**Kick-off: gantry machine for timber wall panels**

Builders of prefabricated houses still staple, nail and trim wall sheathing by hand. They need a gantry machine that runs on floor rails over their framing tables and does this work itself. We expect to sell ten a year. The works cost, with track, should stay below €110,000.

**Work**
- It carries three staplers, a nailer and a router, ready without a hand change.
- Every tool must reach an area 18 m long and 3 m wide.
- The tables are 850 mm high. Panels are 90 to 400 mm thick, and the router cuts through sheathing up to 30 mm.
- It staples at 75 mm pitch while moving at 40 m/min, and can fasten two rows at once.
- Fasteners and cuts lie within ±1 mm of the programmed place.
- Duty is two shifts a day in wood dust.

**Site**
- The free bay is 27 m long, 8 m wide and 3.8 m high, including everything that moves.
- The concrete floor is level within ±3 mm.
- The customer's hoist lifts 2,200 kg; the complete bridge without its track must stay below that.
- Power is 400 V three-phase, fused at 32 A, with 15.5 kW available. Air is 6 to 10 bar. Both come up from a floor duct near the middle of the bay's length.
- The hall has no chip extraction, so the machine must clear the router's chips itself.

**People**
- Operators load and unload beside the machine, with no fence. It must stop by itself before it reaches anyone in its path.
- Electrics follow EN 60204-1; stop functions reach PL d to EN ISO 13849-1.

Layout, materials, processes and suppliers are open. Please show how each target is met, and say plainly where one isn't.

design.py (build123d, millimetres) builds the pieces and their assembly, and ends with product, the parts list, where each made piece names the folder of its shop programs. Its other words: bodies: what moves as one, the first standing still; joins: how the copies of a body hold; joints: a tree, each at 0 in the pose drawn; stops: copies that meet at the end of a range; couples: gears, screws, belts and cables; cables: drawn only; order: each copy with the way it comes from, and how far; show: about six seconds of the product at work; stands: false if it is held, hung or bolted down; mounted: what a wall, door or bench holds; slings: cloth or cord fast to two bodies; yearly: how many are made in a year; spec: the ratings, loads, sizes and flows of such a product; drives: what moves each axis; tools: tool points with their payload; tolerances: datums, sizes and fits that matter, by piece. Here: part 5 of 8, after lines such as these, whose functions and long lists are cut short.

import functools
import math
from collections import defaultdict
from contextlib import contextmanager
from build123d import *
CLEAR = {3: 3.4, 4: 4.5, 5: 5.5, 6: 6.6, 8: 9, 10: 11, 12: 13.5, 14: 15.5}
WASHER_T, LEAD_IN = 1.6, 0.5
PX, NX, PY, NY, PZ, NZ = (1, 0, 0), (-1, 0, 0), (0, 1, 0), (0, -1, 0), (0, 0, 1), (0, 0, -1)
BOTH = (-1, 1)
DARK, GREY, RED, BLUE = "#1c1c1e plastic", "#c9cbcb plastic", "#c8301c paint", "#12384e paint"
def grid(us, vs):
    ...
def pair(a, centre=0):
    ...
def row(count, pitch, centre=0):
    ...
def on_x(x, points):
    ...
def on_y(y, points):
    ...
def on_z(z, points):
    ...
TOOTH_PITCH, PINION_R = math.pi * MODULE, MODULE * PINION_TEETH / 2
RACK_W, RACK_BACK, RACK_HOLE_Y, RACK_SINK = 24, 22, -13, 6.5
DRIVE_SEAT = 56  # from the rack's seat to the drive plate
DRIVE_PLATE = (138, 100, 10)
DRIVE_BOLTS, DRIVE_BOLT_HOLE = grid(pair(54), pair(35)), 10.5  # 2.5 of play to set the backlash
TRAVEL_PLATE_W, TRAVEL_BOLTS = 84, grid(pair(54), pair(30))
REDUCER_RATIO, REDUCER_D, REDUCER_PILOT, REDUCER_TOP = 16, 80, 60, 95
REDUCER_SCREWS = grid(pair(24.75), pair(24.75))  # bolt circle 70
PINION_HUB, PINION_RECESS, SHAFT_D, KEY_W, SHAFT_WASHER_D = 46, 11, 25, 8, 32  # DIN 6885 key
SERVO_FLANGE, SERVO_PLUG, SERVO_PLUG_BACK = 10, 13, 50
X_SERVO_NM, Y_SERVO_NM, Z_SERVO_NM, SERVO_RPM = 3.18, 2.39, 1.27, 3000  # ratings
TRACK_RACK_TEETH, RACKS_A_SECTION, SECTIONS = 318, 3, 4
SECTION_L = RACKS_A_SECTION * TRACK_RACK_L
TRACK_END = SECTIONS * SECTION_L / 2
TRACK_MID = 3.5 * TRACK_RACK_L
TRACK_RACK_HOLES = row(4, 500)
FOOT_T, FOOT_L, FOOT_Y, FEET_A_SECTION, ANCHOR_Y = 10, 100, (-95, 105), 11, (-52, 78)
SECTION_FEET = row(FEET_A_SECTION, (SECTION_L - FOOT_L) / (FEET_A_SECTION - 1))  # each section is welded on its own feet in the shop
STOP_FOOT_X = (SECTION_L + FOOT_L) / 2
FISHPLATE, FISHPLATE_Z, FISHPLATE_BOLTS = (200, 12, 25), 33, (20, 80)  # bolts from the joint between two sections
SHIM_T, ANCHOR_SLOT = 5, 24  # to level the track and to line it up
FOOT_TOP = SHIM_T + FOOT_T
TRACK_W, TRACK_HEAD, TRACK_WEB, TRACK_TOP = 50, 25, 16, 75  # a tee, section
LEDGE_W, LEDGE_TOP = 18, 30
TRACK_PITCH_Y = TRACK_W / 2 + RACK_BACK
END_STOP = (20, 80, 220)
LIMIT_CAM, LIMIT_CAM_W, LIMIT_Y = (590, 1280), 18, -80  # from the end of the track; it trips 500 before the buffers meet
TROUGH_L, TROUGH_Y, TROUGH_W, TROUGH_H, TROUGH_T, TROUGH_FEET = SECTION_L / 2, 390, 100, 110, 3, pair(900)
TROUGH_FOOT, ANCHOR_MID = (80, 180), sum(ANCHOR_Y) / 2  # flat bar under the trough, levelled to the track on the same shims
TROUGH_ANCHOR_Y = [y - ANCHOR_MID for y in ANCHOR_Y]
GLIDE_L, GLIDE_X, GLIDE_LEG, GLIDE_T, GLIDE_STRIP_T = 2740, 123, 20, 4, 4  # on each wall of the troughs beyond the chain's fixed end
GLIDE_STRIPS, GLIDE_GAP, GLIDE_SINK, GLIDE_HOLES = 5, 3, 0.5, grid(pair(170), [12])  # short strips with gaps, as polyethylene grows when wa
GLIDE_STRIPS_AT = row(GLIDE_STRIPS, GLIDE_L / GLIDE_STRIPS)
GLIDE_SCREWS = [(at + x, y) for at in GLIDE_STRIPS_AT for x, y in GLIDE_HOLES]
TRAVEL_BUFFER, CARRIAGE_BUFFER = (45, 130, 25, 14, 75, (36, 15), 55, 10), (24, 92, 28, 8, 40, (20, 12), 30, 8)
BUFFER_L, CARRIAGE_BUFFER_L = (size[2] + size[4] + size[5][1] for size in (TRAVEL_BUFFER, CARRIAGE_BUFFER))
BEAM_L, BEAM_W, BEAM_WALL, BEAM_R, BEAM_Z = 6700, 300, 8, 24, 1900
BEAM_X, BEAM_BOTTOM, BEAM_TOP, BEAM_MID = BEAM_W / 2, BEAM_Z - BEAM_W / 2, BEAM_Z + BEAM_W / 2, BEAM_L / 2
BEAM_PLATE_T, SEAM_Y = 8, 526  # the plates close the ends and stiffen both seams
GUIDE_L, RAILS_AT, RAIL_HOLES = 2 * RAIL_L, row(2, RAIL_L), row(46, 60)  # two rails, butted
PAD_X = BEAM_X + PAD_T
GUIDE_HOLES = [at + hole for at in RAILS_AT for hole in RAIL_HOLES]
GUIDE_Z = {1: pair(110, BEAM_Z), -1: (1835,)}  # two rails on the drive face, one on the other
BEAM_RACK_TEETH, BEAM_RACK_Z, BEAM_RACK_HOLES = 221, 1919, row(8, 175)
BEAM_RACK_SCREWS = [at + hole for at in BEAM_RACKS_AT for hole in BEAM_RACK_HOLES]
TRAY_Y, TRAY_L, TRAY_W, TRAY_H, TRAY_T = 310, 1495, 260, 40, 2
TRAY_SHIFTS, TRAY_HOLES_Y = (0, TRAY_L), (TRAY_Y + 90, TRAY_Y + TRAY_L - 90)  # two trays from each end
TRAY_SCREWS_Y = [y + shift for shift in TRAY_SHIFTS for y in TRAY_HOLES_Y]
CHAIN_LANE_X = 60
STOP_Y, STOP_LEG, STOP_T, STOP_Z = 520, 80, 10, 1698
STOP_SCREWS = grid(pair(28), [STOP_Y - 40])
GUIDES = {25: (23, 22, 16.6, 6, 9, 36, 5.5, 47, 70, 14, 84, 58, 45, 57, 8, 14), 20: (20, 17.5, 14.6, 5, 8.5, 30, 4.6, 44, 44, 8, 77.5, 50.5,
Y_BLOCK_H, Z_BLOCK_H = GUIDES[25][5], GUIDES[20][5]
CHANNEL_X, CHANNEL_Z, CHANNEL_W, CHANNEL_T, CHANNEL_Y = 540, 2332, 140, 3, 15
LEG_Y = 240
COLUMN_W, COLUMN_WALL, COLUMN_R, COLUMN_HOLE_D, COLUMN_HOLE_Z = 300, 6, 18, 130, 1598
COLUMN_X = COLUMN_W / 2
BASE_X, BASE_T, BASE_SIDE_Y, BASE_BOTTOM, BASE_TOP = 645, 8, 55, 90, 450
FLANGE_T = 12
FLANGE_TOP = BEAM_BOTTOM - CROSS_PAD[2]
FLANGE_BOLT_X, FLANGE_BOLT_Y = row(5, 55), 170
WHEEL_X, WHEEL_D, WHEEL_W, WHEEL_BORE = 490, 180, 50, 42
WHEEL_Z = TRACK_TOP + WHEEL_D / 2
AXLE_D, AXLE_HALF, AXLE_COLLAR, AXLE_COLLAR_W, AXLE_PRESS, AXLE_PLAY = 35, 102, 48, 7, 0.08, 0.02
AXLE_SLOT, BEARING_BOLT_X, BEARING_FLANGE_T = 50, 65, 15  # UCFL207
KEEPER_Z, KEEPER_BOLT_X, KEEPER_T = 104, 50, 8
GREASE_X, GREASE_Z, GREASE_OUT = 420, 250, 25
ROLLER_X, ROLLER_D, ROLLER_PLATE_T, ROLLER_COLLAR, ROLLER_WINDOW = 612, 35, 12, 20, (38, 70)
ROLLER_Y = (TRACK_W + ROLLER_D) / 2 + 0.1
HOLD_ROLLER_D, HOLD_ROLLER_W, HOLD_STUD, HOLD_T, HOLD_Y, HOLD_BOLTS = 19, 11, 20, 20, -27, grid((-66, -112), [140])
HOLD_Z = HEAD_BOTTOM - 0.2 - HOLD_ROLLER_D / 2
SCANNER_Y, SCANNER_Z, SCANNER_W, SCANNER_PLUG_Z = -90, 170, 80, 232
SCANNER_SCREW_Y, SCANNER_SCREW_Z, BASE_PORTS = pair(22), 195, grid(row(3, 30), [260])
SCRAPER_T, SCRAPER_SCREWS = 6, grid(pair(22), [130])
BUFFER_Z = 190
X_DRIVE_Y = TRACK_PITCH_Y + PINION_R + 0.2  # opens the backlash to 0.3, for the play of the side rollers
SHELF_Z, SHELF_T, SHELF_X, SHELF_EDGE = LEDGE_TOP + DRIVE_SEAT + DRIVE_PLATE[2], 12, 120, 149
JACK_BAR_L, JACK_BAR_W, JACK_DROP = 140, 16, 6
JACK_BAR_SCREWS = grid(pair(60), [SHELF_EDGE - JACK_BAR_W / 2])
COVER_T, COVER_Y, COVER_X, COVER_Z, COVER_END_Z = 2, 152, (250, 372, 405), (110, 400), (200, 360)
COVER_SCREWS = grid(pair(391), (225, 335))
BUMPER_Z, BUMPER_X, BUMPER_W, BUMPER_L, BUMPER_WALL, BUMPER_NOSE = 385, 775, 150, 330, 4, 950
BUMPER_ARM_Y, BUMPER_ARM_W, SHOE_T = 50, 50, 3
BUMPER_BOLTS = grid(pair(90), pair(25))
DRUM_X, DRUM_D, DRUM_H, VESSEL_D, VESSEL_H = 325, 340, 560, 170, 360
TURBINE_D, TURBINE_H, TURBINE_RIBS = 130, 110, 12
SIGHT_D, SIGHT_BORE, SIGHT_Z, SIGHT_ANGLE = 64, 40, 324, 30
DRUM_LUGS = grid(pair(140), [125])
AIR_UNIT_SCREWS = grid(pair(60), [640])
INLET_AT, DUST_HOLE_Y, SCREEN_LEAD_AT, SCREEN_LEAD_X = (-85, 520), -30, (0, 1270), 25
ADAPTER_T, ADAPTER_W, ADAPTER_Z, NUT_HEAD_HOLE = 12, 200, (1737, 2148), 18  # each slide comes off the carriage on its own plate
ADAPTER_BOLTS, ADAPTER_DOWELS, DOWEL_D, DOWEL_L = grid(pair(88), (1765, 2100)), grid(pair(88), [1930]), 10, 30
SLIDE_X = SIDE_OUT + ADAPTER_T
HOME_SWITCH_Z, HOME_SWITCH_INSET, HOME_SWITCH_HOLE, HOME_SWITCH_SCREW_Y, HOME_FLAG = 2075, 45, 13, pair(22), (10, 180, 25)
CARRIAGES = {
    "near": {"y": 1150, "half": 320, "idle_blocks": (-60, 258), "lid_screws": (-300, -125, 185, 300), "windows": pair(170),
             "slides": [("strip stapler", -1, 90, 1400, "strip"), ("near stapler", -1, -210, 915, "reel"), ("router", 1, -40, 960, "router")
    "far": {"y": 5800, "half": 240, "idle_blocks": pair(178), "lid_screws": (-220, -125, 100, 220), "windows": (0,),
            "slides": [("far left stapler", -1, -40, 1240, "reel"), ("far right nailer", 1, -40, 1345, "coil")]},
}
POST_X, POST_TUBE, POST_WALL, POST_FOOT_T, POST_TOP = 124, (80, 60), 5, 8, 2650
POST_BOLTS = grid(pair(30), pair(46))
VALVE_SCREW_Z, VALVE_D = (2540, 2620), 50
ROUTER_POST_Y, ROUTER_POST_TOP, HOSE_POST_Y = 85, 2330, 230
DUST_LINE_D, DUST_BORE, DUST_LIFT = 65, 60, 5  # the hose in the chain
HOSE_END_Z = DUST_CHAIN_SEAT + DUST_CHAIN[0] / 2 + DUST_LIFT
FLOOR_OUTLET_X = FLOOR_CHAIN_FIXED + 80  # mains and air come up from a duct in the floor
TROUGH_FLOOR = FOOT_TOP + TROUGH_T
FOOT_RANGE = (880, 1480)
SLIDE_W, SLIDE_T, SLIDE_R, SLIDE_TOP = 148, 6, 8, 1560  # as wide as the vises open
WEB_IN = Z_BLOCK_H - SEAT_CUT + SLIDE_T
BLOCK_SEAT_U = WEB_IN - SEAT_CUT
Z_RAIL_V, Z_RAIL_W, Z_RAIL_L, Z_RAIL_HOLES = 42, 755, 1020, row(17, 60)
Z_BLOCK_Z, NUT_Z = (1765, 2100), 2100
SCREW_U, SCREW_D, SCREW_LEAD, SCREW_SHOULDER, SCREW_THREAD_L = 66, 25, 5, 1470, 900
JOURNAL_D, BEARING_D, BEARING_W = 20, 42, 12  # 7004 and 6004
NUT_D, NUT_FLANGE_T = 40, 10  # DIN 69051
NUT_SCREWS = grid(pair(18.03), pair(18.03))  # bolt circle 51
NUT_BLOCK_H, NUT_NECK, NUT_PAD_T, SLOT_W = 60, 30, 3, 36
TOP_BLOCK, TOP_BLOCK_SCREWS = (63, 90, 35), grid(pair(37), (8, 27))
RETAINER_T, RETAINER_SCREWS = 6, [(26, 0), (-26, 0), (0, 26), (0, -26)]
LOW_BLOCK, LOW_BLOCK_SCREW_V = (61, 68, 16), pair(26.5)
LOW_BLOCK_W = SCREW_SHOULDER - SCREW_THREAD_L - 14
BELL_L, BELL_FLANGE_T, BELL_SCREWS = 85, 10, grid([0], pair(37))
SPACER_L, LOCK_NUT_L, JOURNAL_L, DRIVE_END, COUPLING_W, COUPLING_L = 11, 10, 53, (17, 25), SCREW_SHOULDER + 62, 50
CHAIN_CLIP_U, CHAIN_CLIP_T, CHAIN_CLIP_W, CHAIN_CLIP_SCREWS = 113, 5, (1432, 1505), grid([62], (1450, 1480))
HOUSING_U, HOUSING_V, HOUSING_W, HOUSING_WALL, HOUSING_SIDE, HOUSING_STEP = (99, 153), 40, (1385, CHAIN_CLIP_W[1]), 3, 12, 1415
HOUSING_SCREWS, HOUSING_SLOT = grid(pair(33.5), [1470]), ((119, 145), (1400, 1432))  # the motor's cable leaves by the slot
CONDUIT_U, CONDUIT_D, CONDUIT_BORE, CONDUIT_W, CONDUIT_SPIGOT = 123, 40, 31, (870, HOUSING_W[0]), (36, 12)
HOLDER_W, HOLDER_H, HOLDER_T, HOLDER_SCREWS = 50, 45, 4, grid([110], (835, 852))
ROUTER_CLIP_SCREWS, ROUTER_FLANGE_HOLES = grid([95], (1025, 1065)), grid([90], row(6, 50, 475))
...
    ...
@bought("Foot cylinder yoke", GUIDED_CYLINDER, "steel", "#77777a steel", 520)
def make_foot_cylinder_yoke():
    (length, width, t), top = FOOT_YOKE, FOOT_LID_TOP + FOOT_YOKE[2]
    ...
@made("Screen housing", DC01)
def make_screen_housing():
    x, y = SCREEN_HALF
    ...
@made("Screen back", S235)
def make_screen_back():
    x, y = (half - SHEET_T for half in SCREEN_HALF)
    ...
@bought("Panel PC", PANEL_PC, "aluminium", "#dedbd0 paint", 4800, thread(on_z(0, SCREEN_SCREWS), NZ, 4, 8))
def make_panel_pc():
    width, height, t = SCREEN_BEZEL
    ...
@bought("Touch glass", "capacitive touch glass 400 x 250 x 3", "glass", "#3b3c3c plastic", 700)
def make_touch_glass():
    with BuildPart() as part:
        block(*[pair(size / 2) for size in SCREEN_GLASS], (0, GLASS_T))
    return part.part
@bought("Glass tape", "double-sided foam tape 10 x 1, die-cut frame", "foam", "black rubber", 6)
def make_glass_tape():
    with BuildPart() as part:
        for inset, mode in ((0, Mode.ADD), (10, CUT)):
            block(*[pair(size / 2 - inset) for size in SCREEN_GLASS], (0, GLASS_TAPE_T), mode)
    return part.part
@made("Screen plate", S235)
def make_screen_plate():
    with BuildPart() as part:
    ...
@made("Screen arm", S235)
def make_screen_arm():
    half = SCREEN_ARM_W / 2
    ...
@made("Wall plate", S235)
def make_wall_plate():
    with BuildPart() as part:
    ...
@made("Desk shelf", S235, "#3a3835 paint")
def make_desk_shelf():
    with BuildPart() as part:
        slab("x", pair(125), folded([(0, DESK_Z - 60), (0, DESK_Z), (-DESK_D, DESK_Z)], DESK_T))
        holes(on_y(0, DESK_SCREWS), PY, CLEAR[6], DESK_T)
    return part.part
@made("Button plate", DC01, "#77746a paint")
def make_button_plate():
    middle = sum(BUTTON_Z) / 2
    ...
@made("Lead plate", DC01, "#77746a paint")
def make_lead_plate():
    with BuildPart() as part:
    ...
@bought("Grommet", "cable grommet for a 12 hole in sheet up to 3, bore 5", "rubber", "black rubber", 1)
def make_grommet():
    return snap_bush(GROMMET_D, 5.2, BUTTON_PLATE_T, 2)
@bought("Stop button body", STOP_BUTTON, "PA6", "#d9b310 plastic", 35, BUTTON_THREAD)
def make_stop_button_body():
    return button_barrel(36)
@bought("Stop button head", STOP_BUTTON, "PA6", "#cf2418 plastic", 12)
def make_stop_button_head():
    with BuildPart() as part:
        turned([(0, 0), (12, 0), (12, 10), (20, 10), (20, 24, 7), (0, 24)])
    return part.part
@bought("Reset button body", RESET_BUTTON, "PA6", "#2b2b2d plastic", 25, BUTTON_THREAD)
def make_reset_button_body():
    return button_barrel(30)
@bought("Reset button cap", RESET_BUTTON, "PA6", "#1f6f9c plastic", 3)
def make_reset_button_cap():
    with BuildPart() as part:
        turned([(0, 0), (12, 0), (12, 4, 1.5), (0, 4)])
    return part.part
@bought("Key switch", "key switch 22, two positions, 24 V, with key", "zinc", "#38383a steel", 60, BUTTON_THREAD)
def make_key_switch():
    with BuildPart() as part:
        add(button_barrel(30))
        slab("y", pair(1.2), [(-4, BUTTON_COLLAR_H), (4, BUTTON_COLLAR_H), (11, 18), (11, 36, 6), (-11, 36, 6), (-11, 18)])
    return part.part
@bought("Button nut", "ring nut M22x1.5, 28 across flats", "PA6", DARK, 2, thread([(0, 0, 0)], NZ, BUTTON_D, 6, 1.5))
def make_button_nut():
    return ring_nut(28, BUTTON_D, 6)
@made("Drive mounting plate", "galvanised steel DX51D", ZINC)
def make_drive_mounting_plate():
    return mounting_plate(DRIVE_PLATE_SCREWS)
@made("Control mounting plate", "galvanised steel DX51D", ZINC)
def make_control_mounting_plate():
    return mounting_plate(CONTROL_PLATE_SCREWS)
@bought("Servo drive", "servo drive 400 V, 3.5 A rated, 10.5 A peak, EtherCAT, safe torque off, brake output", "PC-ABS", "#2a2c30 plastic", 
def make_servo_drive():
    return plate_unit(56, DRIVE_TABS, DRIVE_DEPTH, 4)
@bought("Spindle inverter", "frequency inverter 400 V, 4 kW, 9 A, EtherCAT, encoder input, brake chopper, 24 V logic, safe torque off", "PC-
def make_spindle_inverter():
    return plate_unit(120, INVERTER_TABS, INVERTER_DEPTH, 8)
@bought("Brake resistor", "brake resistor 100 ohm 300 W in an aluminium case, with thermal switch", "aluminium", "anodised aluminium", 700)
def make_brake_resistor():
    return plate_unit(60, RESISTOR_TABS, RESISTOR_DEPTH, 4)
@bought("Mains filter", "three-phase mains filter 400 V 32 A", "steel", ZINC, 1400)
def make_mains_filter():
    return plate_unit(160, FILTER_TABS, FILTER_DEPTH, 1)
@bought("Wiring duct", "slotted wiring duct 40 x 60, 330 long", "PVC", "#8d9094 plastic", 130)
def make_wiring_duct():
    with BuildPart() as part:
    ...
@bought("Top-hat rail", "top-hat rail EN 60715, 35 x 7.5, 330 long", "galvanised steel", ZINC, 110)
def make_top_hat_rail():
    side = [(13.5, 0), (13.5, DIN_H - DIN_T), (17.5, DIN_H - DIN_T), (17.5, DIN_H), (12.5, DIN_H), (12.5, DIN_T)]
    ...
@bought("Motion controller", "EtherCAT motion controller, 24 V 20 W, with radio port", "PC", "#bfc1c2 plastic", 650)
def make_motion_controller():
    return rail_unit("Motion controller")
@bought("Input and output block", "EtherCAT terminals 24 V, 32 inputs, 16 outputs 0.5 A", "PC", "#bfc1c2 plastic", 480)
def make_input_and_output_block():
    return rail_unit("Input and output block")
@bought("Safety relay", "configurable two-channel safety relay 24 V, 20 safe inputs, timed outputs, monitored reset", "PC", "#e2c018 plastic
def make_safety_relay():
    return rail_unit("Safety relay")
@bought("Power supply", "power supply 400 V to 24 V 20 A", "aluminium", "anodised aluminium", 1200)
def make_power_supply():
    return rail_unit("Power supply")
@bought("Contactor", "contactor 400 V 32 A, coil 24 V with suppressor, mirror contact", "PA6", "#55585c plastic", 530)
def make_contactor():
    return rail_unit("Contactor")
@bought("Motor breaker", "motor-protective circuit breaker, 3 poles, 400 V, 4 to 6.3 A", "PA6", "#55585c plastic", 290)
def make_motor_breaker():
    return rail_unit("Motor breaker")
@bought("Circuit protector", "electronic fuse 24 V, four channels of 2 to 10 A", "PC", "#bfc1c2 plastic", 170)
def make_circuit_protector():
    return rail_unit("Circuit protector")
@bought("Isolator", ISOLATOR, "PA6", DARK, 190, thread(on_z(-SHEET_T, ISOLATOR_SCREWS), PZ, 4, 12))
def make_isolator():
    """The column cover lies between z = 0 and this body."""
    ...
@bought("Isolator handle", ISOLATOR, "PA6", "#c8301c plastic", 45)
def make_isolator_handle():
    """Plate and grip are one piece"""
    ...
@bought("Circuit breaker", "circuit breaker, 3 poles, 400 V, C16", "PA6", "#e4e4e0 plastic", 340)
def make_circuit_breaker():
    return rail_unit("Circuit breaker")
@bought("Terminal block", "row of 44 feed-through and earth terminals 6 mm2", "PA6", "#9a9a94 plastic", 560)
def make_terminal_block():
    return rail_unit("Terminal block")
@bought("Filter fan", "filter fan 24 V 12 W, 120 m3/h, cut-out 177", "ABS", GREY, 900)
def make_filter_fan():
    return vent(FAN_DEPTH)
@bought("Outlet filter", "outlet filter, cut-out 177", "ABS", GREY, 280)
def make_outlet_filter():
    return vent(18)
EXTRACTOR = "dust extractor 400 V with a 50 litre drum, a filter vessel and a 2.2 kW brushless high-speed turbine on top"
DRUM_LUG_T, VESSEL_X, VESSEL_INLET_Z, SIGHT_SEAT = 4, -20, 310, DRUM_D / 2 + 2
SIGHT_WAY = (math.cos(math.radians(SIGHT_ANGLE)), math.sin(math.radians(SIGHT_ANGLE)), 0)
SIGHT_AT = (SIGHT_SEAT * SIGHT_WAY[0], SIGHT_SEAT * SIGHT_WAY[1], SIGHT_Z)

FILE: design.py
@bought("Dust drum", EXTRACTOR, "steel", BLUE, 9000)
def make_dust_drum():
    r = DRUM_D / 2
    with BuildPart() as part:
        turned([(0, 0), (r, 0), (r, DRUM_H - 30), (r + 4, DRUM_H - 28), (r + 4, DRUM_H - 12), (r, DRUM_H - 10), (r - 10, DRUM_H), (0, DRUM_H),
                (0, DRUM_H - 2), (r - 11, DRUM_H - 2), (r - 2, DRUM_H - 11), (r - 2, 2), (0, 2)])
        bosses([SIGHT_AT], tuple(-Vector(SIGHT_WAY)), SIGHT_D, 10)
        holes([SIGHT_AT], SIGHT_WAY, SIGHT_BORE, 10)
        holes([(VESSEL_X, 0, DRUM_H)], PZ, 100, 2)
    return part.part


@bought("Sight glass ring", EXTRACTOR, "PA6", "#e6e8e8 plastic", 30)
def make_sight_glass_ring():
    with BuildPart() as part:
        turned([(SIGHT_BORE / 2 + 5, 0), (SIGHT_D / 2, 0), (SIGHT_D / 2, 12, 4), (SIGHT_BORE / 2, 12), (SIGHT_BORE / 2, 4), (SIGHT_BORE / 2 + 5, 4)])
    return part.part


@bought("Sight glass", EXTRACTOR, "PC", "clear", 9)
def make_sight_glass():
    """Shows when the drum is full."""
    with BuildPart() as part:
        bosses([(0, 0, 0)], PZ, SIGHT_BORE + 10, 4)
    return part.part


@bought("Drum foot", EXTRACTOR, "steel", "#e6e8e8 paint", 80)
def make_drum_foot():
    """The drum's axis is the z axis."""
    r, bolt = DRUM_D / 2, math.hypot(*DRUM_LUGS[0])
    with BuildPart() as part:
        slab("y", pair(15), [(r - 2, 0), (bolt + 11, 0), (bolt + 11, DRUM_LUG_T), (r + DRUM_LUG_T, DRUM_LUG_T, 3), (r + DRUM_LUG_T, 50), (r - 2, 50)])
        holes([(0, 0, 0)], NZ, DRUM_D, 50)
        holes([(bolt, 0, DRUM_LUG_T)], PZ, CLEAR[6], DRUM_LUG_T)
    return part.part


@bought("Filter vessel", EXTRACTOR, "steel", "#10242e paint", 9000)
def make_filter_vessel():
    r = VESSEL_D / 2
    with BuildPart() as part:
        turned([(50, 0), (r, 0), (r, VESSEL_H, 6), (30, VESSEL_H), (30, VESSEL_H - 3), (r - 20, VESSEL_H - 3), (r - 20, 2), (50, 2)])
        bosses([(0, r - 15, VESSEL_INLET_Z)], PY, DUST_LINE_D + 8, 50)
        holes([(0, r + 35, VESSEL_INLET_Z)], PY, DUST_LINE_D + 0.2, 80)
    return part.part


@bought("Turbine head", EXTRACTOR, "aluminium", "#c9cccd steel", 4200)
def make_turbine_head():
    """The cleaned air leaves between its ribs."""
    r = TURBINE_D / 2
    with BuildPart() as part:
        turned([(0, 0), (r, 0), (r, 14), (r - 14, 14), (r - 14, TURBINE_H - 14), (r, TURBINE_H - 14), (r, TURBINE_H, 6), (0, TURBINE_H)])
        with Locations((0, 0, TURBINE_H / 2)), PolarLocations(r - 9, TURBINE_RIBS):
            Box(16, 12, TURBINE_H - 28)
    return part.part


# centre, length, diameter and height of its cylinders; tip of its ports, and their places along it
BOOSTER_X, BOOSTER_L, BOOSTER_D, BOOSTER_AXIS, BOOSTER_PORT_Y, BOOSTER_INLETS, BOOSTER_OUTLET = -45, 400, 140, 100, 100, (-75, -54), -15


@bought("Air booster", "air-driven pressure booster 2:1, 1100 l/min at 7.5 bar from 5.3 bar, open to a higher supply, with twin inlet, strainer, silencer, bleed valve and foot", "aluminium", "#cfd0cd paint", 15000)
def make_air_booster():
    """Its foot takes the same two holes in its shelf as the drum's feet do in theirs."""
    face = BOOSTER_PORT_Y - 20
    with BuildPart() as part:
        slab("z", (0, DRUM_LUG_T), rounded(pair(160), (-90, 140), 6))
        block(pair(55, BOOSTER_X), pair(face), (0, 190))  # valve head, between the cylinders
        bosses([(BOOSTER_X - BOOSTER_L / 2, 0, BOOSTER_AXIS)], PX, BOOSTER_D, BOOSTER_L)
        bosses(on_y(face, grid(BOOSTER_INLETS, [BOOSTER_AXIS])), PY, 20, 20)
        bosses(on_y(face, [(BOOSTER_OUTLET, BOOSTER_AXIS)]), PY, 26, 20)
        holes(on_z(DRUM_LUG_T, DRUM_LUGS), PZ, CLEAR[6], DRUM_LUG_T)
    return part.part


AIR_UNIT = "air service unit G3/4, 10 bar, with a four-way outlet: lockable valve, filter-regulator with gauge, dump valve 24 V, pressure switch"
AIR_PLATE_T, AIR_Z = 4, AIR_UNIT_SCREWS[0][1]


@bought("Air service unit", AIR_UNIT, "aluminium", "#cfd0cd paint", 2300)
def make_air_service_unit():
    """Its back lies on y = 0; the air flows toward +x."""
    body = AIR_Z - 45
    with BuildPart() as part:
        slab("y", (0, AIR_PLATE_T), rounded(pair(75), (body, AIR_Z + 12), 4))
        for x in row(4, 60):
            slab("z", pair(28, body), rounded(pair(28, x), (AIR_PLATE_T, 66), 6))
        bosses([(-130, 35, body)], PX, 24, 260)  # ports
        bosses([(30, 35, body - 28)], NZ, 48, 85)  # filter bowl
        bosses([(30, 35, body + 28)], PZ, 40, 50)  # regulator
        bosses([(30, 66, body)], PY, 50, 22)  # gauge
        bosses([(-90, 35, body + 28)], PZ, 12, 15)  # valve stem
        holes(on_y(AIR_PLATE_T, AIR_UNIT_SCREWS), PY, CLEAR[6], AIR_PLATE_T)
    return part.part


@bought("Air valve knob", AIR_UNIT, "PA6", "#cf2418 plastic", 40)
def make_air_valve_knob():
    with BuildPart() as part:
        bosses([(0, 0, 0)], PZ, 44, 26)
        slab("z", (26, 48), rounded(pair(26), pair(7), 4))
        holes([(0, 0, 0)], NZ, 12, 16)
    return part.part


# ================================================================ layout: where each copy lies, what it moves with, and when it is put in
HERE, HALF_TURN = Location(), Rot(0, 0, 180)
PLACES, BODIES, STEPS = defaultdict(list), defaultdict(list, track=[]), [[]]
JOINS, JOINTS, STOPS, COUPLES, DRIVES, TOOLS, SLINGS, MOUNTED = [], [], [], [], [], [], [], []

class Site:
    """A frame on one body. What is put here is listed in the order of assembly."""

    def __init__(self, frame, body):
        self.frame, self.body = frame, body

    def at(self, frame=HERE, body=None):
        return Site(self.frame * frame, body or self.body)

    def point(self, p):
        return [round(v, 3) for v in (self.frame * Pos(*p)).position]

    def way(self, direction):
        return [round(v, 6) for v in (self.frame * Pos(*direction)).position - self.frame.position]

    def path(self, *moves):
        return [self.way(move) for move in moves]

    def place(self, name, where=HERE, body=None):
        PLACES[name].append(self.frame * where)
        copy = f"{name}-{len(PLACES[name])}"
        BODIES[body or self.body].append(copy)
        return copy

    def step(self, copies, way=PZ, travel=0, **how):
        STEPS[-1].append({"put": list(copies), **({"from": self.way(way), "travel": travel} if travel else {}), **how})
        return copies

    def put(self, name, where=HERE, way=PZ, travel=0, **joins):
        """One copy; each further word names a join, and the copies that it is joined to."""
        copy = self.step([self.place(name, where)], way, travel)[0]
        JOINS.extend([copy, other, kind] for kind, others in joins.items() for other in others)
        return copy

    def put_all(self, name, wheres, way=PZ, travel=0):
        return self.step([self.place(name, where) for where in wheres], way, travel)

    def fasteners(self, kind, d, length, points, normal, way=None, travel=0, moves=()):
        name = f"{kind} M{d}" + f"x{length}" * bool(length)
        PIECES[name] = {"bought": name.replace(kind, STANDARDS[kind])}
        if moves:
            return self.step([self.place(name, facing(p, normal)) for p in points], path=self.path(*moves))
        return self.put_all(name, [facing(p, normal) for p in points], way or normal, travel or length + 8)

    def through_bolts(self, kind, d, length, points, normal, grip, travel=0):
        """Screws from the points, and a nut for each behind what they grip."""
        self.fasteners(kind, d, length, points, normal, travel=travel)
        self.fasteners("Nut", d, 0, [Vector(p) - Vector(normal) * grip for p in points], tuple(-Vector(normal)), travel=length - grip + 0.5)

    def bush(self, name, point, normal, wall):
        return self.put(name, facing(point, normal), normal, 15, snap=[wall])

    def bolts_on_washers(self, d, length, points, normal, moves=()):
        self.fasteners("Washer", d, 0, points, normal, moves=moves)
        self.fasteners("Hex bolt", d, length, [Vector(p) + Vector(normal) * WASHER_T for p in points], normal, moves=moves)

    def lay(self, name, moving, rides):
        """An energy chain from this body to the moving one, counted with the latter if it rides on it.
        Its links are hinged and are snapped together in place; it is listed as one sling that is threaded in"""
        copy = self.step([self.place(name, body=moving if rides else None)], in_place="threaded")[0]
        SLINGS.append([copy, self.body, moving])

    def joint(self, name, kind, at, axis, span=None, **more):
        """The body that moves has the joint's name."""
        JOINTS.append({"name": name, "type": kind, "on": self.body, "moves": name, "at": self.point(at), "axis": self.way(axis), **({"range": list(span)} if span else {}), **more})

    @contextmanager
    def group(self, name, way, travel):
        STEPS.append([])
        yield
        steps = STEPS.pop()
        STEPS[-1].append({"group": name, "steps": steps})
        self.step([f"@{name}"], way, travel)


def frame(origin, x, z):
    return Location(Plane(origin=origin, x_dir=x, z_dir=z))


def stop(joint, at, one, other):
    STOPS.append({"joint": joint, "at": at, "between": [one, other]})


TRACK, BRIDGE = Site(HERE, "track"), Site(HERE, "bridge")
ENDS = {"near": HERE, "far": Pos(0, BEAM_L) * HALF_TURN}
LEGS = {end: place * Pos(0, LEG_Y) for end, place in ENDS.items()}
FLIPS = {1: HERE, -1: Rot(0, 180, 0)}
SECTIONS_X = row(SECTIONS, SECTION_L)
PINION_RATIO = -180 / (math.pi * PINION_R)
PINION_SPEED = round(SERVO_RPM / 60 / REDUCER_RATIO * 2 * math.pi * PINION_R)
TRAVEL_ENDS = [round(x, 2) for x in pair(TRACK_END - BASE_X - BUFFER_L, TRACK_MID)]


def pinion_force(torque):
    return round(0.95 * torque * REDUCER_RATIO / PINION_R * 1000, -1)


def lay_shims(site, places):
    MOUNTED.extend(site.put_all("Foot shim", [Pos(x, 0) for x in places], PZ, 50))


def weld_feet(site, places, under):
    feet = site.put_all("Foot plate", [Pos(x, 0, SHIM_T) for x in places], NZ, 50)
    JOINS.extend([foot_copy, under, "weld"] for foot_copy in feet)
    return feet


def anchor_feet(site, places, across=ANCHOR_Y):
    MOUNTED.extend(site.put_all("Floor anchor", [Pos(x, y, FOOT_TOP) for x, y in grid(places, across)], PZ, 30))


def fit_absorber(site, name, size, wall):
    """The site lies on the face of a wall, with z toward what comes; a nut holds the absorber on each side."""
    absorber = site.put(name, HERE, PZ, size[1] + 10)
    site.put(f"{name} nut", HERE, PZ, size[2] + size[4] + 30)
    site.put(f"{name} nut", Pos(0, 0, -wall - size[7]), NZ, size[1] - wall + 1)
    return absorber


def lay_section(section, name, side):
    """One length of track, welded in the shop; side is the end at which it has a stop, or 0. Gives its rail."""
    stop_feet = [side * STOP_FOOT_X] if side else []
    with section.group(name, PX, 150):
        web = section.put("Track web")
        rail = section.put("Track rail", HERE, PZ, 100, weld=[web])
        feet = weld_feet(section, SECTION_FEET, web)
        section.put("Rack ledge", HERE, PZ, 100, weld=feet)
        if side:
            end_stop = section.put("End stop", Pos(side * SECTION_L / 2, 0, FOOT_TOP) * Rot(0, 0, 90 - 90 * side), (side, 0, 0), 80, weld=[web, rail])
            weld_feet(section, stop_feet, end_stop)
            section.put("Limit cam", Pos(side * (SECTION_L - sum(LIMIT_CAM)) / 2, LIMIT_Y, FOOT_TOP), PZ, 100, weld=feet[::-side][1:3])
    anchor_feet(section, SECTION_FEET + stop_feet)
    return rail


def lay_track(end):
    """Gives the rail under the bridge, the rack, and the buffers by their side."""
    site, rails = TRACK.at(Pos(TRACK_MID, 0) * LEGS[end]), []
    for x in SECTIONS_X:
        lay_shims(site.at(Pos(x, 0)), SECTION_FEET)
    lay_shims(site, pair(SECTIONS_X[-1] + STOP_FOOT_X))
    for k, x in enumerate(SECTIONS_X):
        joint = site.at(Pos(x - SECTION_L / 2, 0, FISHPLATE_Z))
        bolts = lambda side: joint.fasteners("Hex bolt", 8, 25, [(side * at, -TRACK_WEB / 2, 0) for at in FISHPLATE_BOLTS], NY)
        if k:
            joint.put("Fishplate", Pos(0, TRACK_WEB / 2), PX, 150)
            bolts(-1)
        rails.append(lay_section(site.at(Pos(x, 0)), f"{end} track section {k + 1}", (k == SECTIONS - 1) - (k == 0)))
        if k:
            bolts(1)
    rack_copy = site.put("Track rack", Pos(0, TRACK_PITCH_Y, LEDGE_TOP), PZ, 100)
    site.fasteners("Cap screw", 6, 30, on_z(LEDGE_TOP + RACK_W - RACK_SINK, [(x + dx, TRACK_PITCH_Y + RACK_HOLE_Y) for x in TRACK_RACKS_AT for dx in TRACK_RACK_HOLES]), PZ, travel=60)
    buffers = {side: fit_absorber(site.at(Pos(side * TRACK_END, 0) * Rot(0, 0, 90 - 90 * side) * facing((0, 0, BUFFER_Z), NX)), "Travel buffer", TRAVEL_BUFFER, END_STOP[0]) for side in BOTH}
    return min(zip(rails, SECTIONS_X), key=lambda pick: abs(site.point((pick[1], 0, 0))[0]))[0], rack_copy, buffers


def lay_trough():
    for k, x in enumerate(row(2 * SECTIONS, TROUGH_L)):
        site = TRACK.at(Pos(TRACK_MID + x, BEAM_L - LEG_Y - TROUGH_Y))
        walls = [site.at(frame((GLIDE_X, side * (TROUGH_W / 2 - TROUGH_T), GLIDE_TOP), (side, 0, 0), NZ)) for side in BOTH if x > 0]
        lay_shims(site.at(Pos(0, -ANCHOR_MID)), TROUGH_FEET)
        with site.group(f"trough {k + 1}", PZ, 150):
            feet = site.put_all("Trough foot", [Pos(at, 0, SHIM_T) for at in TROUGH_FEET])
            trough = site.put("Floor trough", Pos(0, 0, FOOT_TOP), PZ, 50, weld=feet)
            for wall in walls:
                wall.put("Glide ledge", HERE, NZ, 100, weld=[trough])
        anchor_feet(site, TROUGH_FEET, TROUGH_ANCHOR_Y)
        if k == SECTIONS:
            site.bush("Trough bush", (FLOOR_OUTLET_X - x, 0, TROUGH_FLOOR), PZ, trough)
        for wall in walls:
            wall.put_all("Glide strip", [Pos(at, 0) for at in GLIDE_STRIPS_AT], NZ, 100)
            wall.fasteners("Countersunk screw", 4, 8, on_z(GLIDE_SINK - GLIDE_STRIP_T, GLIDE_SCREWS), NZ, travel=100)


def fit_rack_drive(site, name, axis, ratio, servo, rack_copy, along):
    """The site lies on the back of the drive plate; along is its distance from a gap of the rack."""
    turn, pinion_body, rotor_body = Rot(0, 0, along * PINION_RATIO), f"{name} pinion", f"{name} rotor"
    output, travel = site.at(turn, pinion_body), servo == "Travel servo"
    with site.group(f"{name} drive", *((PY, 300) if travel else (PZ, 120))):
        reducer = site.step([site.place("Reducer housing"), output.place("Reducer output"), site.place("Reducer input", body=rotor_body)])
        site.put("Travel drive plate" if travel else "Drive plate", HERE, NZ, 80)
        site.fasteners("Cap screw", 5, 20, on_z(0, REDUCER_SCREWS), NZ, travel=80)
        pinion = output.put("Pinion", Pos(0, 0, -DRIVE_SEAT), NZ, 50)
        output.put("Shaft end washer", Pos(0, 0, PINION_RECESS - 2 - DRIVE_SEAT), NZ, 20)
        output.fasteners("Cap screw", 8, 20, [(0, 0, PINION_RECESS - 2 - DRIVE_SEAT)], NZ)
        seat = Pos(0, 0, REDUCER_TOP)
        motor = site.step([site.place(servo, seat), site.place(f"{servo} rotor", seat, rotor_body)], PZ, 60)
        JOINS.append([reducer[2], motor[1], "clamp"])
        site.at(body=rotor_body).fasteners("Cap screw", 5, 20, [INPUT_CLAMP], NY, travel=60)
        site.fasteners("Cap screw", 6, 20, on_z(REDUCER_TOP + SERVO_FLANGE, SERVO_80_SCREWS), PZ, travel=220)
    if travel:
        site.bolts_on_washers(8, 25, on_z(DRIVE_PLATE[2] + SHELF_T, TRAVEL_BOLTS), PZ, ((0, 0, 33), (0, 130, 0)))
    else:
        site.bolts_on_washers(8, 30, on_z(DRIVE_PLATE[2], DRIVE_BOLTS), PZ)
    for body in (pinion_body, rotor_body):
        site.joint(body, "hinge", (0, 0, 0), PZ)
    COUPLES.append({"follows": pinion_body, "drive": axis, "ratio": ratio, "between": [pinion, rack_copy]})
    COUPLES.append({"follows": rotor_body, "drive": pinion_body, "ratio": REDUCER_RATIO, "between": [reducer[2], reducer[1]], "unit": True})
    return motor


def weld_leg(leg, end):
    """Gives the end plates by their side."""
    top, end_plates = leg.put("Base top plate", Pos(0, 0, BASE_TOP)), {}
    sides = [leg.put(name, HERE, NZ, 400, weld=[top]) for name in ("Base outer plate", "Base inner plate")]
    for side in BOTH:
        end_plates[side] = leg.put("Base end plate", Pos(side * BASE_X + BASE_T * (side < 0), 0), (side, 0, 0), 40, weld=[top, *sides])
        leg.put("Roller plate", Pos(side * ROLLER_X, 0, BASE_BOTTOM) * Rot(0, 0, 90 - 90 * side), NZ, 40, weld=sides)
    shelf = leg.put("Drive shelf", Pos(0, 0, SHELF_Z), PY, 220, weld=sides)
    leg.put("Switch lug", Pos(0, 0, SHELF_Z), NY, 40, weld=sides[:1])
    column = leg.put(f"{end.title()} column", HERE, PZ, 50, weld=[top])
    leg.put("Column flange", Pos(0, 0, FLANGE_TOP), PZ, 40, weld=[column])
    if end == "near":
        leg.put("Column tray", Pos(0, COLUMN_X, BASE_TOP + 20), PY, 60, weld=[column])
    else:
        arm = leg.put("Floor chain arm", Pos(0, 0, SHELF_Z), PY, 60, weld=[shelf])
        leg.put("Floor chain stool", HERE, PY, 150, weld=[arm])
        leg.bush("Cable bush", (INLET_AT[0], COLUMN_X, INLET_AT[1]), PY, column)
        leg.bush("Cable bush", (-COLUMN_X, DUST_HOLE_Y, COLUMN_HOLE_Z), NX, column)
    for point in on_y(-BASE_SIDE_Y, BASE_PORTS):
        leg.bush("Wall grommet", point, NY, sides[0])
    for side in BOTH:
        leg.bush("Wall grommet", (side * (BASE_X - BASE_T), SCANNER_Y, SCANNER_PLUG_Z), (-side, 0, 0), end_plates[side])
    return end_plates


def fit_wheel(leg, name, x, rail):
    hub = leg.at(frame((x, 0, WHEEL_Z), PX, PY), name)
    with leg.group(f"{name} set", NZ, 200):
        axle = hub.put("Axle")
        wheel = hub.put("Wheel", HERE, NZ, 150, press=[axle])
    for side in BOTH:
        out, face = (0, side, 0), side * BASE_SIDE_Y
        seat, bolts = frame((x, face, WHEEL_Z), (-side, 0, 0), out), grid(pair(BEARING_BOLT_X, x), [WHEEL_Z])
        leg.step([leg.place("Wheel bearing housing", seat), leg.place("Wheel bearing inner ring", seat, name)], out, 110)
        leg.at(seat, name).fasteners("Set screw", 6, 6, [(AXLE_D / 2 + 6, 0, GRUB_AT[2])], PX)
        leg.fasteners("Nut", 14, 0, on_y(face - side * BASE_T, bolts), (0, -side, 0), NZ, 130)
        leg.fasteners("Hex bolt", 14, 40, on_y(face + side * BEARING_FLANGE_T, bolts), out, travel=130)
        leg.put("Axle keeper", frame((x, face, KEEPER_Z), PX, out), out, 110)
        leg.fasteners("Hex bolt", 8, 16, on_y(face + side * KEEPER_T, grid(pair(KEEPER_BOLT_X, x), [KEEPER_Z])), out, travel=110)
    leg.joint(name, "hinge", (x, 0, WHEEL_Z), PY)
    COUPLES.append({"follows": name, "drive": "bridge", "between": [wheel, rail], "friction": True})


def fit_bumper(site, name):
    with site.group(name, PX, 60):
        flange = site.put("Bumper flange", Pos(BASE_X, 0))
        arm = site.put("Bumper arm", Pos(BASE_X + BASE_T, BUMPER_ARM_Y), PX, 30, weld=[flange])
        box = site.put("Bumper box", Pos(BUMPER_X, 0), PX, 30, weld=[arm])
        site.put("Bumper shoe", Pos(BUMPER_X + BUMPER_W / 2, 0), PX, 30, weld=[box])
    site.fasteners("Hex bolt", 8, 16, on_x(BASE_X - BASE_T, BUMPER_BOLTS), NX)


def build_leg(end):
    """Gives the travel servo, and the base's end plates and the buffers that they meet, by their side."""
    rail, rack_copy, buffers = lay_track(end)
    leg = BRIDGE.at(LEGS[end])
    with leg.group(f"{end} leg", PZ, 300):
        end_plates = weld_leg(leg, end)
        for side, word in zip(BOTH, ("left", "right")):
            fit_wheel(leg, f"{end} {word} wheel", side * WHEEL_X, rail)
            for y in pair(ROLLER_Y):
                leg.put("Roller nut", Pos(side * ROLLER_X, y, BASE_BOTTOM), (0, math.copysign(1, y), 0), 60)
            leg.put_all("Side roller", [Pos(side * ROLLER_X, y, BASE_BOTTOM - ROLLER_PLATE_T) for y in pair(ROLLER_Y)], NZ, 50)
            face = leg.at(Pos(side * BASE_X, 0) * Rot(0, 0, 90 - 90 * side))
            face.put("Rail scraper", HERE, PX, 30)
            face.bolts_on_washers(6, 16, on_x(SCRAPER_T, SCRAPER_SCREWS), PX)
            leg.put("Safety scanner", Pos(side * BASE_X, SCANNER_Y) * Rot(0, 0, 90 - 90 * side), (side, 0, 0), 30)
            leg.fasteners("Cap screw", 5, 16, on_x(side * (BASE_X - BASE_T), SCANNER_SCREWS), (-side, 0, 0))
            leg.put("Grease fitting", frame((side * GREASE_X, BASE_SIDE_Y, GREASE_Z), (side, 0, 0), PY), PY, 30)
            fit_bumper(leg.at(Pos(0, 0, BUMPER_Z) * FLIPS[side]), f"{end} {word} bumper")
        limit = leg.at(Pos(0, LIMIT_Y, SHELF_Z + SHELF_T))
        limit.put("Home switch", HERE, PZ, 100)
        limit.fasteners("Cap screw", 5, 40, on_z(HOME_SWITCH_T, grid(HOME_SWITCH_SCREW_Y, [0])), PZ)
        ratio = PINION_RATIO * leg.way(PX)[0]
        motor = fit_rack_drive(leg.at(Pos(0, X_DRIVE_Y, LEDGE_TOP + DRIVE_SEAT)), f"{end} travel", "bridge", ratio, "Travel servo", rack_copy, 0)
        jack = leg.at(Pos(0, 0, SHELF_Z))
        jack.put("Jack bar", HERE, PY, 60)
        jack.fasteners("Cap screw", 6, 25, on_z(SHELF_T, JACK_BAR_SCREWS), PZ)
        jack.fasteners("Nut", 6, 0, [(0, SHELF_EDGE, -JACK_DROP)], PY)
        jack.fasteners("Hex bolt", 6, 35, [(0, X_DRIVE_Y + TRAVEL_PLATE_W / 2 + 35, -JACK_DROP)], PY)
        leg.step([leg.place("Drive cover")], path=leg.path((0, 75, 0), (0, 0, 60), (0, 250, 0)))
        leg.fasteners("Button screw", 6, 10, on_y(BASE_SIDE_Y + COVER_T, COVER_SCREWS), PY, travel=110)
    for side, word in zip(BOTH, ("left", "right")):  # fitted when the leg stands on its rail
        hook = leg.at(Pos(side * (BASE_X + HOLD_T / 2), 0))
        with hook.group(f"{end} {word} hold-down", NY, 120):
            hook.put("Hold-down bracket")
            hook.put("Hold-down roller", facing((0, HOLD_Y, HOLD_Z), PY), PY, 30)
        hook.bolts_on_washers(8, 30, on_x(side * HOLD_T / 2, HOLD_BOLTS), (side, 0, 0))
    return motor, end_plates, buffers


def on_face(side, y, z):
    """A frame on the rail pads: x along the beam, z out of its face."""
    return frame((side * PAD_X, y, z), NY, (side, 0, 0))


def build_beam():
    """Gives the rack, and the buffer at each end."""
    buffers, stubs = {}, {}
    with BRIDGE.group("beam", PZ, 400):
        tube = BRIDGE.put("Beam tube")
        for end, place in ENDS.items():
            site = BRIDGE.at(place)
            diaphragm = site.put("Beam diaphragm", Pos(0, SEAM_Y, BEAM_Z), NY, 30, weld=[tube])
            stub = stubs[end] = site.put("Beam stub", HERE, NY, 30, weld=[diaphragm])
            site.put("Beam end plate", Pos(0, 0, BEAM_Z), NY, 30, weld=[stub])
            for y in pair(FLANGE_BOLT_Y, LEG_Y):
                site.put("Cross pad", Pos(0, y, FLANGE_TOP), NZ, 30, weld=[stub])
        seats = [BRIDGE.at(on_face(side, BEAM_MID, z) * Rot(0, 0, 90 - 90 * side)) for side in BOTH for z in GUIDE_Z[side]]
        rack_seat = BRIDGE.at(on_face(1, BEAM_MID, BEAM_RACK_Z))
        for seat in seats:
            seat.put("Guide pad", HERE, PZ, 40, weld=[tube])
            seat.put("Datum strip", HERE, PZ, 40, weld=[tube])
        rack_seat.put("Rack pad", Pos(0, RACK_HOLE_Y), PZ, 50, weld=[tube])
        for end, place in ENDS.items():
            BRIDGE.at(place).bush("Cable bush", (-CHAIN_LANE_X, BEAM_MID, BEAM_TOP), PZ, tube)
            BRIDGE.at(place).bush("Beam bush", (0, LEG_Y, BEAM_BOTTOM), NZ, stubs[end])
        for seat in seats:
            for x in RAILS_AT:
                seat.put("Beam rail", Pos(x, 0), PZ, 40)
            seat.fasteners("Cap screw", 6, 20, on_z(GUIDES[25][1] - GUIDES[25][4], grid(GUIDE_HOLES, [0])), PZ, travel=40)
        rack_copy = rack_seat.put("Beam rack", HERE, PZ, 40)
        rack_seat.fasteners("Cap screw", 6, 25, on_z(RACK_W - RACK_SINK, grid(BEAM_RACK_SCREWS, [RACK_HOLE_Y])), PZ, travel=40)
        for end, spec in CARRIAGES.items():
            site, way = BRIDGE.at(ENDS[end]), BRIDGE.at(ENDS[end]).way(NY)
            places = [(side, spec["y"] + y, z) for side in BOTH for y, z in y_blocks(spec, side)]
            for side, y, z in sorted(places, key=lambda place: place[1] * way[1]):
                BRIDGE.at(body=f"{end} carriage").put("Beam guide block", on_face(side, y, z), way, min(y, BEAM_L - y) + 60)
            with site.group(f"{end} flag tray", PZ, 60):
                BRIDGE.put("Home flag", Pos(TRAY_W / 2, HOME_Y[end], HOME_SWITCH_Z), PZ, 60, weld=[site.put("Chain tray", Pos(0, TRAY_SHIFTS[0], BEAM_TOP))])
            site.put("Chain tray", Pos(0, TRAY_SHIFTS[1], BEAM_TOP), PZ, 60)
            site.fasteners("Button screw", 6, 10, on_z(BEAM_TOP + TRAY_T, grid([0], TRAY_SCREWS_Y)), PZ, travel=60)
    for end, place in ENDS.items():
        site = BRIDGE.at(place)
        BRIDGE.at(LEGS[end]).fasteners("Hex bolt", 12, 25, on_z(FLANGE_TOP - FLANGE_T, FLANGE_BOLTS), NZ)
        with site.group(f"{end} carriage stop", NZ, 90):
            site.put("Carriage stop", Pos(0, STOP_Y, BEAM_BOTTOM) * Rot(180, 0, 0))
            buffers[end] = fit_absorber(site.at(facing((0, STOP_Y, STOP_Z), PY)), "Carriage buffer", CARRIAGE_BUFFER, STOP_T)
        site.fasteners("Cap screw", 8, 20, on_z(BEAM_BOTTOM - STOP_T, STOP_SCREWS), NZ, travel=90)
    return rack_copy, buffers


def on_web(u, v, w, out):
    """A frame on the web of a slide: x up along it, z toward the carriage (-1) or away from it (1)."""
    return frame((u, v, w), PZ, (out, 0, 0))


def fit_ball_screw(slide, name, foot, carriage):
    """Gives the pads on the nut block, upper first."""
    top, screw_body = slide.at(Pos(SCREW_U, 0, SCREW_SHOULDER)), f"{name} screw"
    spin, nut = top.at(body=screw_body), slide.at(Pos(SCREW_U, 0, NUT_Z - foot), carriage)
    hub = spin.at(Pos(0, 0, COUPLING_W - SCREW_SHOULDER))
    seat, low = NUT_BLOCK_H / 2, -SCREW_THREAD_L - BEARING_W
    with slide.group(f"{name} screw set", PX, 220):
        unit = top.step([spin.place("Ball screw"), nut.place("Ball nut", Pos(0, 0, seat))])
        holder = nut.put("Nut block", HERE, NZ, 800)
        nut.fasteners("Cap screw", 6, 20, on_z(seat + NUT_FLANGE_T, NUT_SCREWS), PZ)
        pads = [nut.put("Stop pad", Pos(30 - SCREW_U, 0, side * seat) * FLIPS[side], NX, 60, glue=[holder]) for side in BOTH[::-1]]
        with top.group(f"{name} top bearing", PZ, 120):
            top.put("Top bearing block")
            rings = [top.step([top.place("Thrust bearing outer ring", Pos(0, 0, z)), spin.place("Thrust bearing inner ring", Pos(0, 0, z))], NZ, 40) for z in (BEARING_W, 0)]
            top.put("Bearing retainer", HERE, NZ, 20)
            top.fasteners("Cap screw", 4, 16, on_z(-RETAINER_T, RETAINER_SCREWS), NZ)
        spin.put("Bearing spacer", Pos(0, 0, 2 * BEARING_W), PZ, 80)
        spin.put("Screw lock nut", Pos(0, 0, 2 * BEARING_W + SPACER_L), PZ, 60)
        coupling = hub.put("Bellows coupling", HERE, PZ, 40, clamp=unit[:1])
        hub.fasteners("Cap screw", 4, 12, COUPLING_CLAMPS[:1], NY, travel=45)
        ring = top.step([top.place("Radial bearing outer ring", Pos(0, 0, low)), spin.place("Radial bearing inner ring", Pos(0, 0, low))], NZ, 40)[1]
        JOINS.append([ring, unit[0], "press"])  # a transition fit on the h6 journal, between shoulder and circlip
        spin.put("Circlip", Pos(0, 0, low - 1.25), NZ, 20, snap=unit[:1])
        slide.put("Low bearing block", Pos(SCREW_U, 0, LOW_BLOCK_W), NZ, 40)
    slide.fasteners("Cap screw", 8, 20, on_x(Z_BLOCK_H, TOP_BLOCK_BOLTS), NX, travel=40)
    slide.fasteners("Cap screw", 5, 65, on_x(BLOCK_SEAT_U + LOW_BLOCK[0], LOW_BLOCK_BOLTS), PX, travel=140)
    bell = top.at(Pos(0, 0, TOP_BLOCK[2]))
    bell.put("Bell housing", HERE, PZ, 100)
    bell.fasteners("Cap screw", 6, 20, on_z(BELL_FLANGE_T, BELL_SCREWS), PZ, travel=110)
    motor = bell.step([bell.place("Slide servo", Pos(0, 0, BELL_L) * Rot(0, 0, 180)), bell.place("Slide servo rotor", Pos(0, 0, BELL_L), screw_body)], PZ, 50)
    JOINS.append([coupling, motor[1], "clamp"])
    hub.fasteners("Cap screw", 4, 12, COUPLING_CLAMPS[1:], NY, travel=45)
    bell.fasteners("Cap screw", 5, 20, on_z(BELL_L + SERVO_FLANGE, SERVO_60_SCREWS), PZ, travel=170)
    top.joint(screw_body, "hinge", (0, 0, 0), PZ)
    COUPLES.append({"follows": screw_body, "drive": slide.body, "ratio": 360 / SCREW_LEAD, "between": unit, "unit": True})
    force = round(0.9 * Z_SERVO_NM * 2 * math.pi / SCREW_LEAD * 1000, -1)
    DRIVES.append({"joint": slide.body, "by": motor, "rated": force, "peak": 3 * force, "speed": SERVO_RPM / 60 * SCREW_LEAD, "brake": True})
    return pads


def fit_gun(gun, tool):
    """The site lies on the gun's axis. Gives the gun's body."""
    if tool == "coil":
        return gun.step([gun.place("Nailer body"), gun.place("Nail drum")])[0]
    if tool == "strip":
        return gun.step([gun.place("Strip stapler body"), gun.place("Depth collar", Pos(0, 0, COLLAR_W[0])),
                         gun.place("Setting pin", facing((SETTING_PIN_SEAT, 0, SETTING_PIN_W), PX))])[0]
    hub = frame((REEL_AT[0], 0, REEL_AT[1]), PX, NY)
    body = gun.put("Stapler body")
    gun.put("Stapler cap", HERE, PZ, 30)
    gun.fasteners("Cap screw", 5, 30, on_z(GUN_TOP + GUN_CAP_H - 6, GUN_CAP_SCREWS), PZ, travel=60)
    gun.put("Feed cover", HERE, PX, 130)
    gun.fasteners("Cap screw", 4, 12, on_z(FEED_TOP + FEED_COVER_T - 7, FEED_COVER_SCREWS), PZ)
    gun.put("Firing valve", HERE, PX, 40)
    gun.fasteners("Cap screw", 5, 35, on_x(GUN_FRONT + FIRING_VALVE_T - 6, FIRING_VALVE_SCREWS), PX)
    gun.put("Reel arm", HERE, PY, 60)
    gun.fasteners("Button screw", 6, 16, on_y(FEED_HALF + REEL_ARM_T, FEED_SCREWS), PY)
    gun.put("Staple reel", hub, NY, 60)
    gun.put("Reel latch", hub * Pos(0, 0, FEED_HALF) * Rot(0, 0, -20), NY, 30)
    return body

def fit_stapler(slide, name, tool):
    head, carrier = slide.at(body=f"{name} stroke"), CARRIER_OF[tool]
    spec = CARRIERS[carrier]
    gun = head.at(Pos(spec["gun"], 0))
    rail = slide.at(on_web(WEB_IN, 0, TOOL_RAIL_W, 1))
    rail.put("Tool rail", HERE, NX, 320)
    rail.fasteners("Cap screw", 5, 14, on_z(GUIDES[20][1] - GUIDES[20][4], grid(TOOL_RAIL_HOLES, [0])), PZ, travel=300)
    mount = slide.at(Pos(CYLINDER_U, 0, CYLINDER_W))
    with slide.group(f"{name} cylinder", PX, 160):
        slide.put("Cylinder shelf")
        cylinder = mount.step([mount.place("Tool cylinder"), mount.place("Piston rod", body=head.body)], PZ, 70)
        mount.put("Nose nut", Pos(0, 0, -CYLINDER_SHELF_T - NOSE_NUT_H), NZ, 50)
        head.put("Rod nut", Pos(CYLINDER_U, 0, LUG_TOP), NZ, 25)
    slide.put("Conduit holder", HERE, PX, 60)
    for side in BOTH:
        slide.fasteners("Button screw", 6, 16, on_y(side * SLIDE_HALF, CYLINDER_SHELF_SCREWS), (0, side, 0))
        slide.fasteners("Button screw", 5, 10, on_y(side * SLIDE_HALF, HOLDER_SCREWS), (0, side, 0))
    with head.group(f"{name} head", NZ, 340):
        sole_copy = head.put(f"{carrier.title()} sole")
        cheeks = [head.put(f"{carrier.title()} cheek", Pos(0, side * (TOOL_V - CHEEK_T / 2)), (0, side, 0), 30, weld=[sole_copy]) for side in BOTH]
        head.put("Tool plate", HERE, NX, 40, weld=cheeks)
        head.put("Frame bridge" if carrier == "frame" else "Tool lug", HERE, PZ, 30, weld=cheeks)
        head.put_all("Ball roller", [Pos(u, v, sole_top(carrier) - TOOL_T) for u, v in grid(spec["rollers"], pair(SOLE_ROLLER_V))], NZ, 30)
        head.put_all("Slide guide block", [on_web(WEB_IN, 0, w, 1) for w in TOOL_BLOCK_W], NX, 40)
        head.fasteners("Cap screw", 5, 14, on_x(TOOL_FACE, TOOL_BLOCK_SCREWS), PX, travel=180)
        with head.group(f"{name} gun", PX, 200):
            gun_copy = fit_gun(gun, tool)
        for side in BOTH:
            head.fasteners("Cap screw", 8, 16, on_y(side * TOOL_V, gun_screws(carrier)), (0, side, 0))
    head.step([head.place("Rod nut", Pos(CYLINDER_U, 0, LUG_TOP - TOOL_LUG_T - ROD_NUT_H))], path=head.path((0, 0, -15), (90, 0, 0)))
    slide.put("Stapler chain clip", HERE, PX, 120)
    slide.fasteners("Button screw", 5, 10, on_y(SLIDE_HALF, CHAIN_CLIP_SCREWS), PY)
    slide.joint(head.body, "slide", (CYLINDER_U, 0, CYLINDER_W), PZ, (-TOOL_STROKE, 0))
    for end in (-TOOL_STROKE, 0):
        stop(head.body, end, *cylinder[::-1])
    DRIVES.append({"joint": head.body, "by": cylinder, "rated": 415, "peak": 480, "speed": 300})
    TOOLS.append({"on": gun_copy, "at": gun.point((0, 0, NOSE_W - spec["drop"])), "payload_kg": 10})


def close_chain_end(slide):
    """The conduit stands in its holder, and the housing comes down over its upper end."""
    lifted = slide.path((0, 0, CONDUIT_SPIGOT[1] + 2), (80, 0, 0))
    slide.step([slide.place("Slide conduit", Pos(CONDUIT_U, 0, CONDUIT_W[0]))], path=lifted)
    slide.step([slide.place("Chain end housing")], path=lifted)
    slide.fasteners("Cap screw", 4, 45, on_x(HOUSING_U[1], HOUSING_SCREWS), PX)


def fit_router(slide):
    rotor = slide.at(Pos(SPINDLE_U, 0), "router spindle")
    spindle = slide.step([slide.place("Spindle"), rotor.place("Spindle rotor")], PX, 120)
    slide.fasteners("Cap screw", 8, 16, on_x(Z_BLOCK_H, SPINDLE_SCREWS), NX, travel=40)
    with rotor.group("router cutter", NZ, 60):
        rotor.put("Router cutter", HERE, NZ, 60, press=[rotor.put("Collet", Pos(0, 0, COLLET_W))])
    rotor.put("Collet nut", Pos(0, 0, COLLET_W), NZ, 100)
    slide.put("Router cable clip", HERE, PY, 30)
    slide.fasteners("Button screw", 5, 10, on_y(SLIDE_HALF + CHAIN_CLIP_T, ROUTER_CLIP_SCREWS), PY, travel=100)
    slide.put_all("Cable clip", [Pos(CABLE_CLIP_U, SLIDE_HALF, w) for w in CABLE_CLIP_W], PY, 30)
    slide.fasteners("Button screw", 5, 8, on_y(SLIDE_HALF + CABLE_CLIP_T, CABLE_CLIP_SCREWS), PY)
    for side in BOTH:
        flange = slide.at(Pos(SPINDLE_U, side * FOOT_CYLINDER_V))
        cylinder = flange.step([flange.place("Foot cylinder"), flange.place("Foot cylinder yoke", body="router foot")], (0, side, 0), 40)
        flange.fasteners("Cap screw", 5, 40, on_y(side * FOOT_CYLINDER[1] / 2, FOOT_CYLINDER_SCREWS), (0, side, 0))
        DRIVES.append({"joint": "router foot", "by": cylinder, "rated": 141, "peak": 188, "speed": 200})
    slide.joint("router foot", "slide", (SPINDLE_U, FOOT_CYLINDER_V, FOOT_CYLINDER_W), PZ, (0, FOOT_LIFT))
    for end in (0, FOOT_LIFT):
        stop("router foot", end, *cylinder[::-1])
    slide.joint(rotor.body, "hinge", (SPINDLE_U, 0, SPINDLE_W), NZ)
    DRIVES.append({"joint": rotor.body, "by": spindle, "rated": 1.9, "peak": 2.8, "speed": 18000 * 6})
    TOOLS.append({"on": spindle[0], "at": slide.point((SPINDLE_U, 0, SPINDLE_NOSE_W)), "payload_kg": 10})


def slide_seat(face, y):
    """On the outer face of a slide plate, at floor level."""
    return Pos(face * SLIDE_X, y) * Rot(0, 0, 90 - 90 * face)


def slide_site(end, name, face, y, foot, tool):
    return carriage_site(end).at(slide_seat(face, y) * Pos(0, 0, foot), f"{name} slide")


def hang_slide(end, side_plate_copy, name, face, y, foot, tool):
    carriage, slide = carriage_site(end), slide_site(end, name, face, y, foot, tool)
    seat = carriage.at(slide_seat(face, y))
    for point in on_x(-1, ADAPTER_DOWELS):
        seat.put("Dowel pin", facing(point, NX), PX, DOWEL_L + 5, press=[side_plate_copy])
    with slide.group(f"{name} slide", PX, 180):
        channel_copy = slide.put("Router slide" if tool == "router" else "Stapler slide")
        for v in pair(Z_RAIL_V):
            rail = slide.at(on_web(Z_BLOCK_H, v, Z_RAIL_W, -1))
            rail.put("Slide rail", HERE, PZ, 30)
            rail.fasteners("Cap screw", 5, 14, on_z(GUIDES[20][1] - GUIDES[20][4], grid(Z_RAIL_HOLES, [0])), PZ, travel=30)
        for z in Z_BLOCK_Z:
            seat.put_all("Slide guide block", [on_web(Z_BLOCK_H, v, z, -1) for v in pair(Z_RAIL_V)], PZ, SLIDE_TOP + foot - z + 50)
        pads = fit_ball_screw(slide, name, foot, carriage.body)
        fit_router(slide) if tool == "router" else fit_stapler(slide, name, tool)
        seat.put("Slide plate", HERE, NX, 30)
        seat.fasteners("Cap screw", 5, 12, on_x(6 - ADAPTER_T, Z_BLOCK_SCREWS), NX)
        seat.fasteners("Cap screw", 10, 30, on_x(-ADAPTER_T, NUT_BOLTS), NX)
    seat.fasteners("Cap screw", 8, 25, on_x(0, ADAPTER_BOLTS), PX)
    span = [end - foot for end in FOOT_RANGE]
    seat.joint(slide.body, "slide", (SCREW_U, 0, NUT_Z), PZ, span)
    for end, pad_copy in zip(span, pads):
        stop(slide.body, end, channel_copy, pad_copy)


def fit_posts(carriage, spec):
    for k, (name, face, y) in enumerate(post_places(spec)):
        post = carriage.at(Pos(face * POST_X, y) * Rot(0, 0, 90 - 90 * face))
        with post.group(f"{carriage.body} post {k + 1}", PZ, 1200):
            foot = post.put("Post foot")
            tube = post.put(name, HERE, PZ, 30, weld=[foot])
            if name != "Hose post":
                post.put("Tube plug", Pos(0, 0, POST_TOP if name == "Chain post" else ROUTER_POST_TOP), PZ, 30, press=[tube])
            if name == "Chain post":
                post.put("Valve island", Pos(POST_HALF, 0), PX, 30)
                post.fasteners("Cap screw", 5, 10, on_x(POST_HALF + VALVE_PLATE_T, grid([0], VALVE_SCREW_Z)), PX, travel=70)
            if name == "Hose post":
                arm = carriage.put("Hose arm", HERE, PZ, 30, weld=[tube])
                upright = carriage.put("Hose upright", Pos(CHANNEL_X, HOSE_STUB_Y, HOSE_END_Z), PZ, 30, weld=[arm])
                spigot = facing((CHANNEL_X, REDUCER_Y, HOSE_END_Z), PY)
                carriage.put("Hose cuff", spigot, NY, 50, press=[carriage.put("Hose reducer", spigot, PY, 250, weld=[upright])])
        post.fasteners("Cap screw", 8, 20, on_z(POST_FOOT_Z, POST_BOLTS), PZ, travel=40)


DUST_INLET = [PIPE_X, CARRIAGES["near"]["y"] + SLIDES["router"][2] - FOOT_BOX / 2 - 5, SLIDES["router"][3] + FOOT_PORT_W]
DUST_OUTLET = [CHANNEL_X, CARRIAGES["near"]["y"] + REDUCER_Y + 5, HOSE_END_Z]
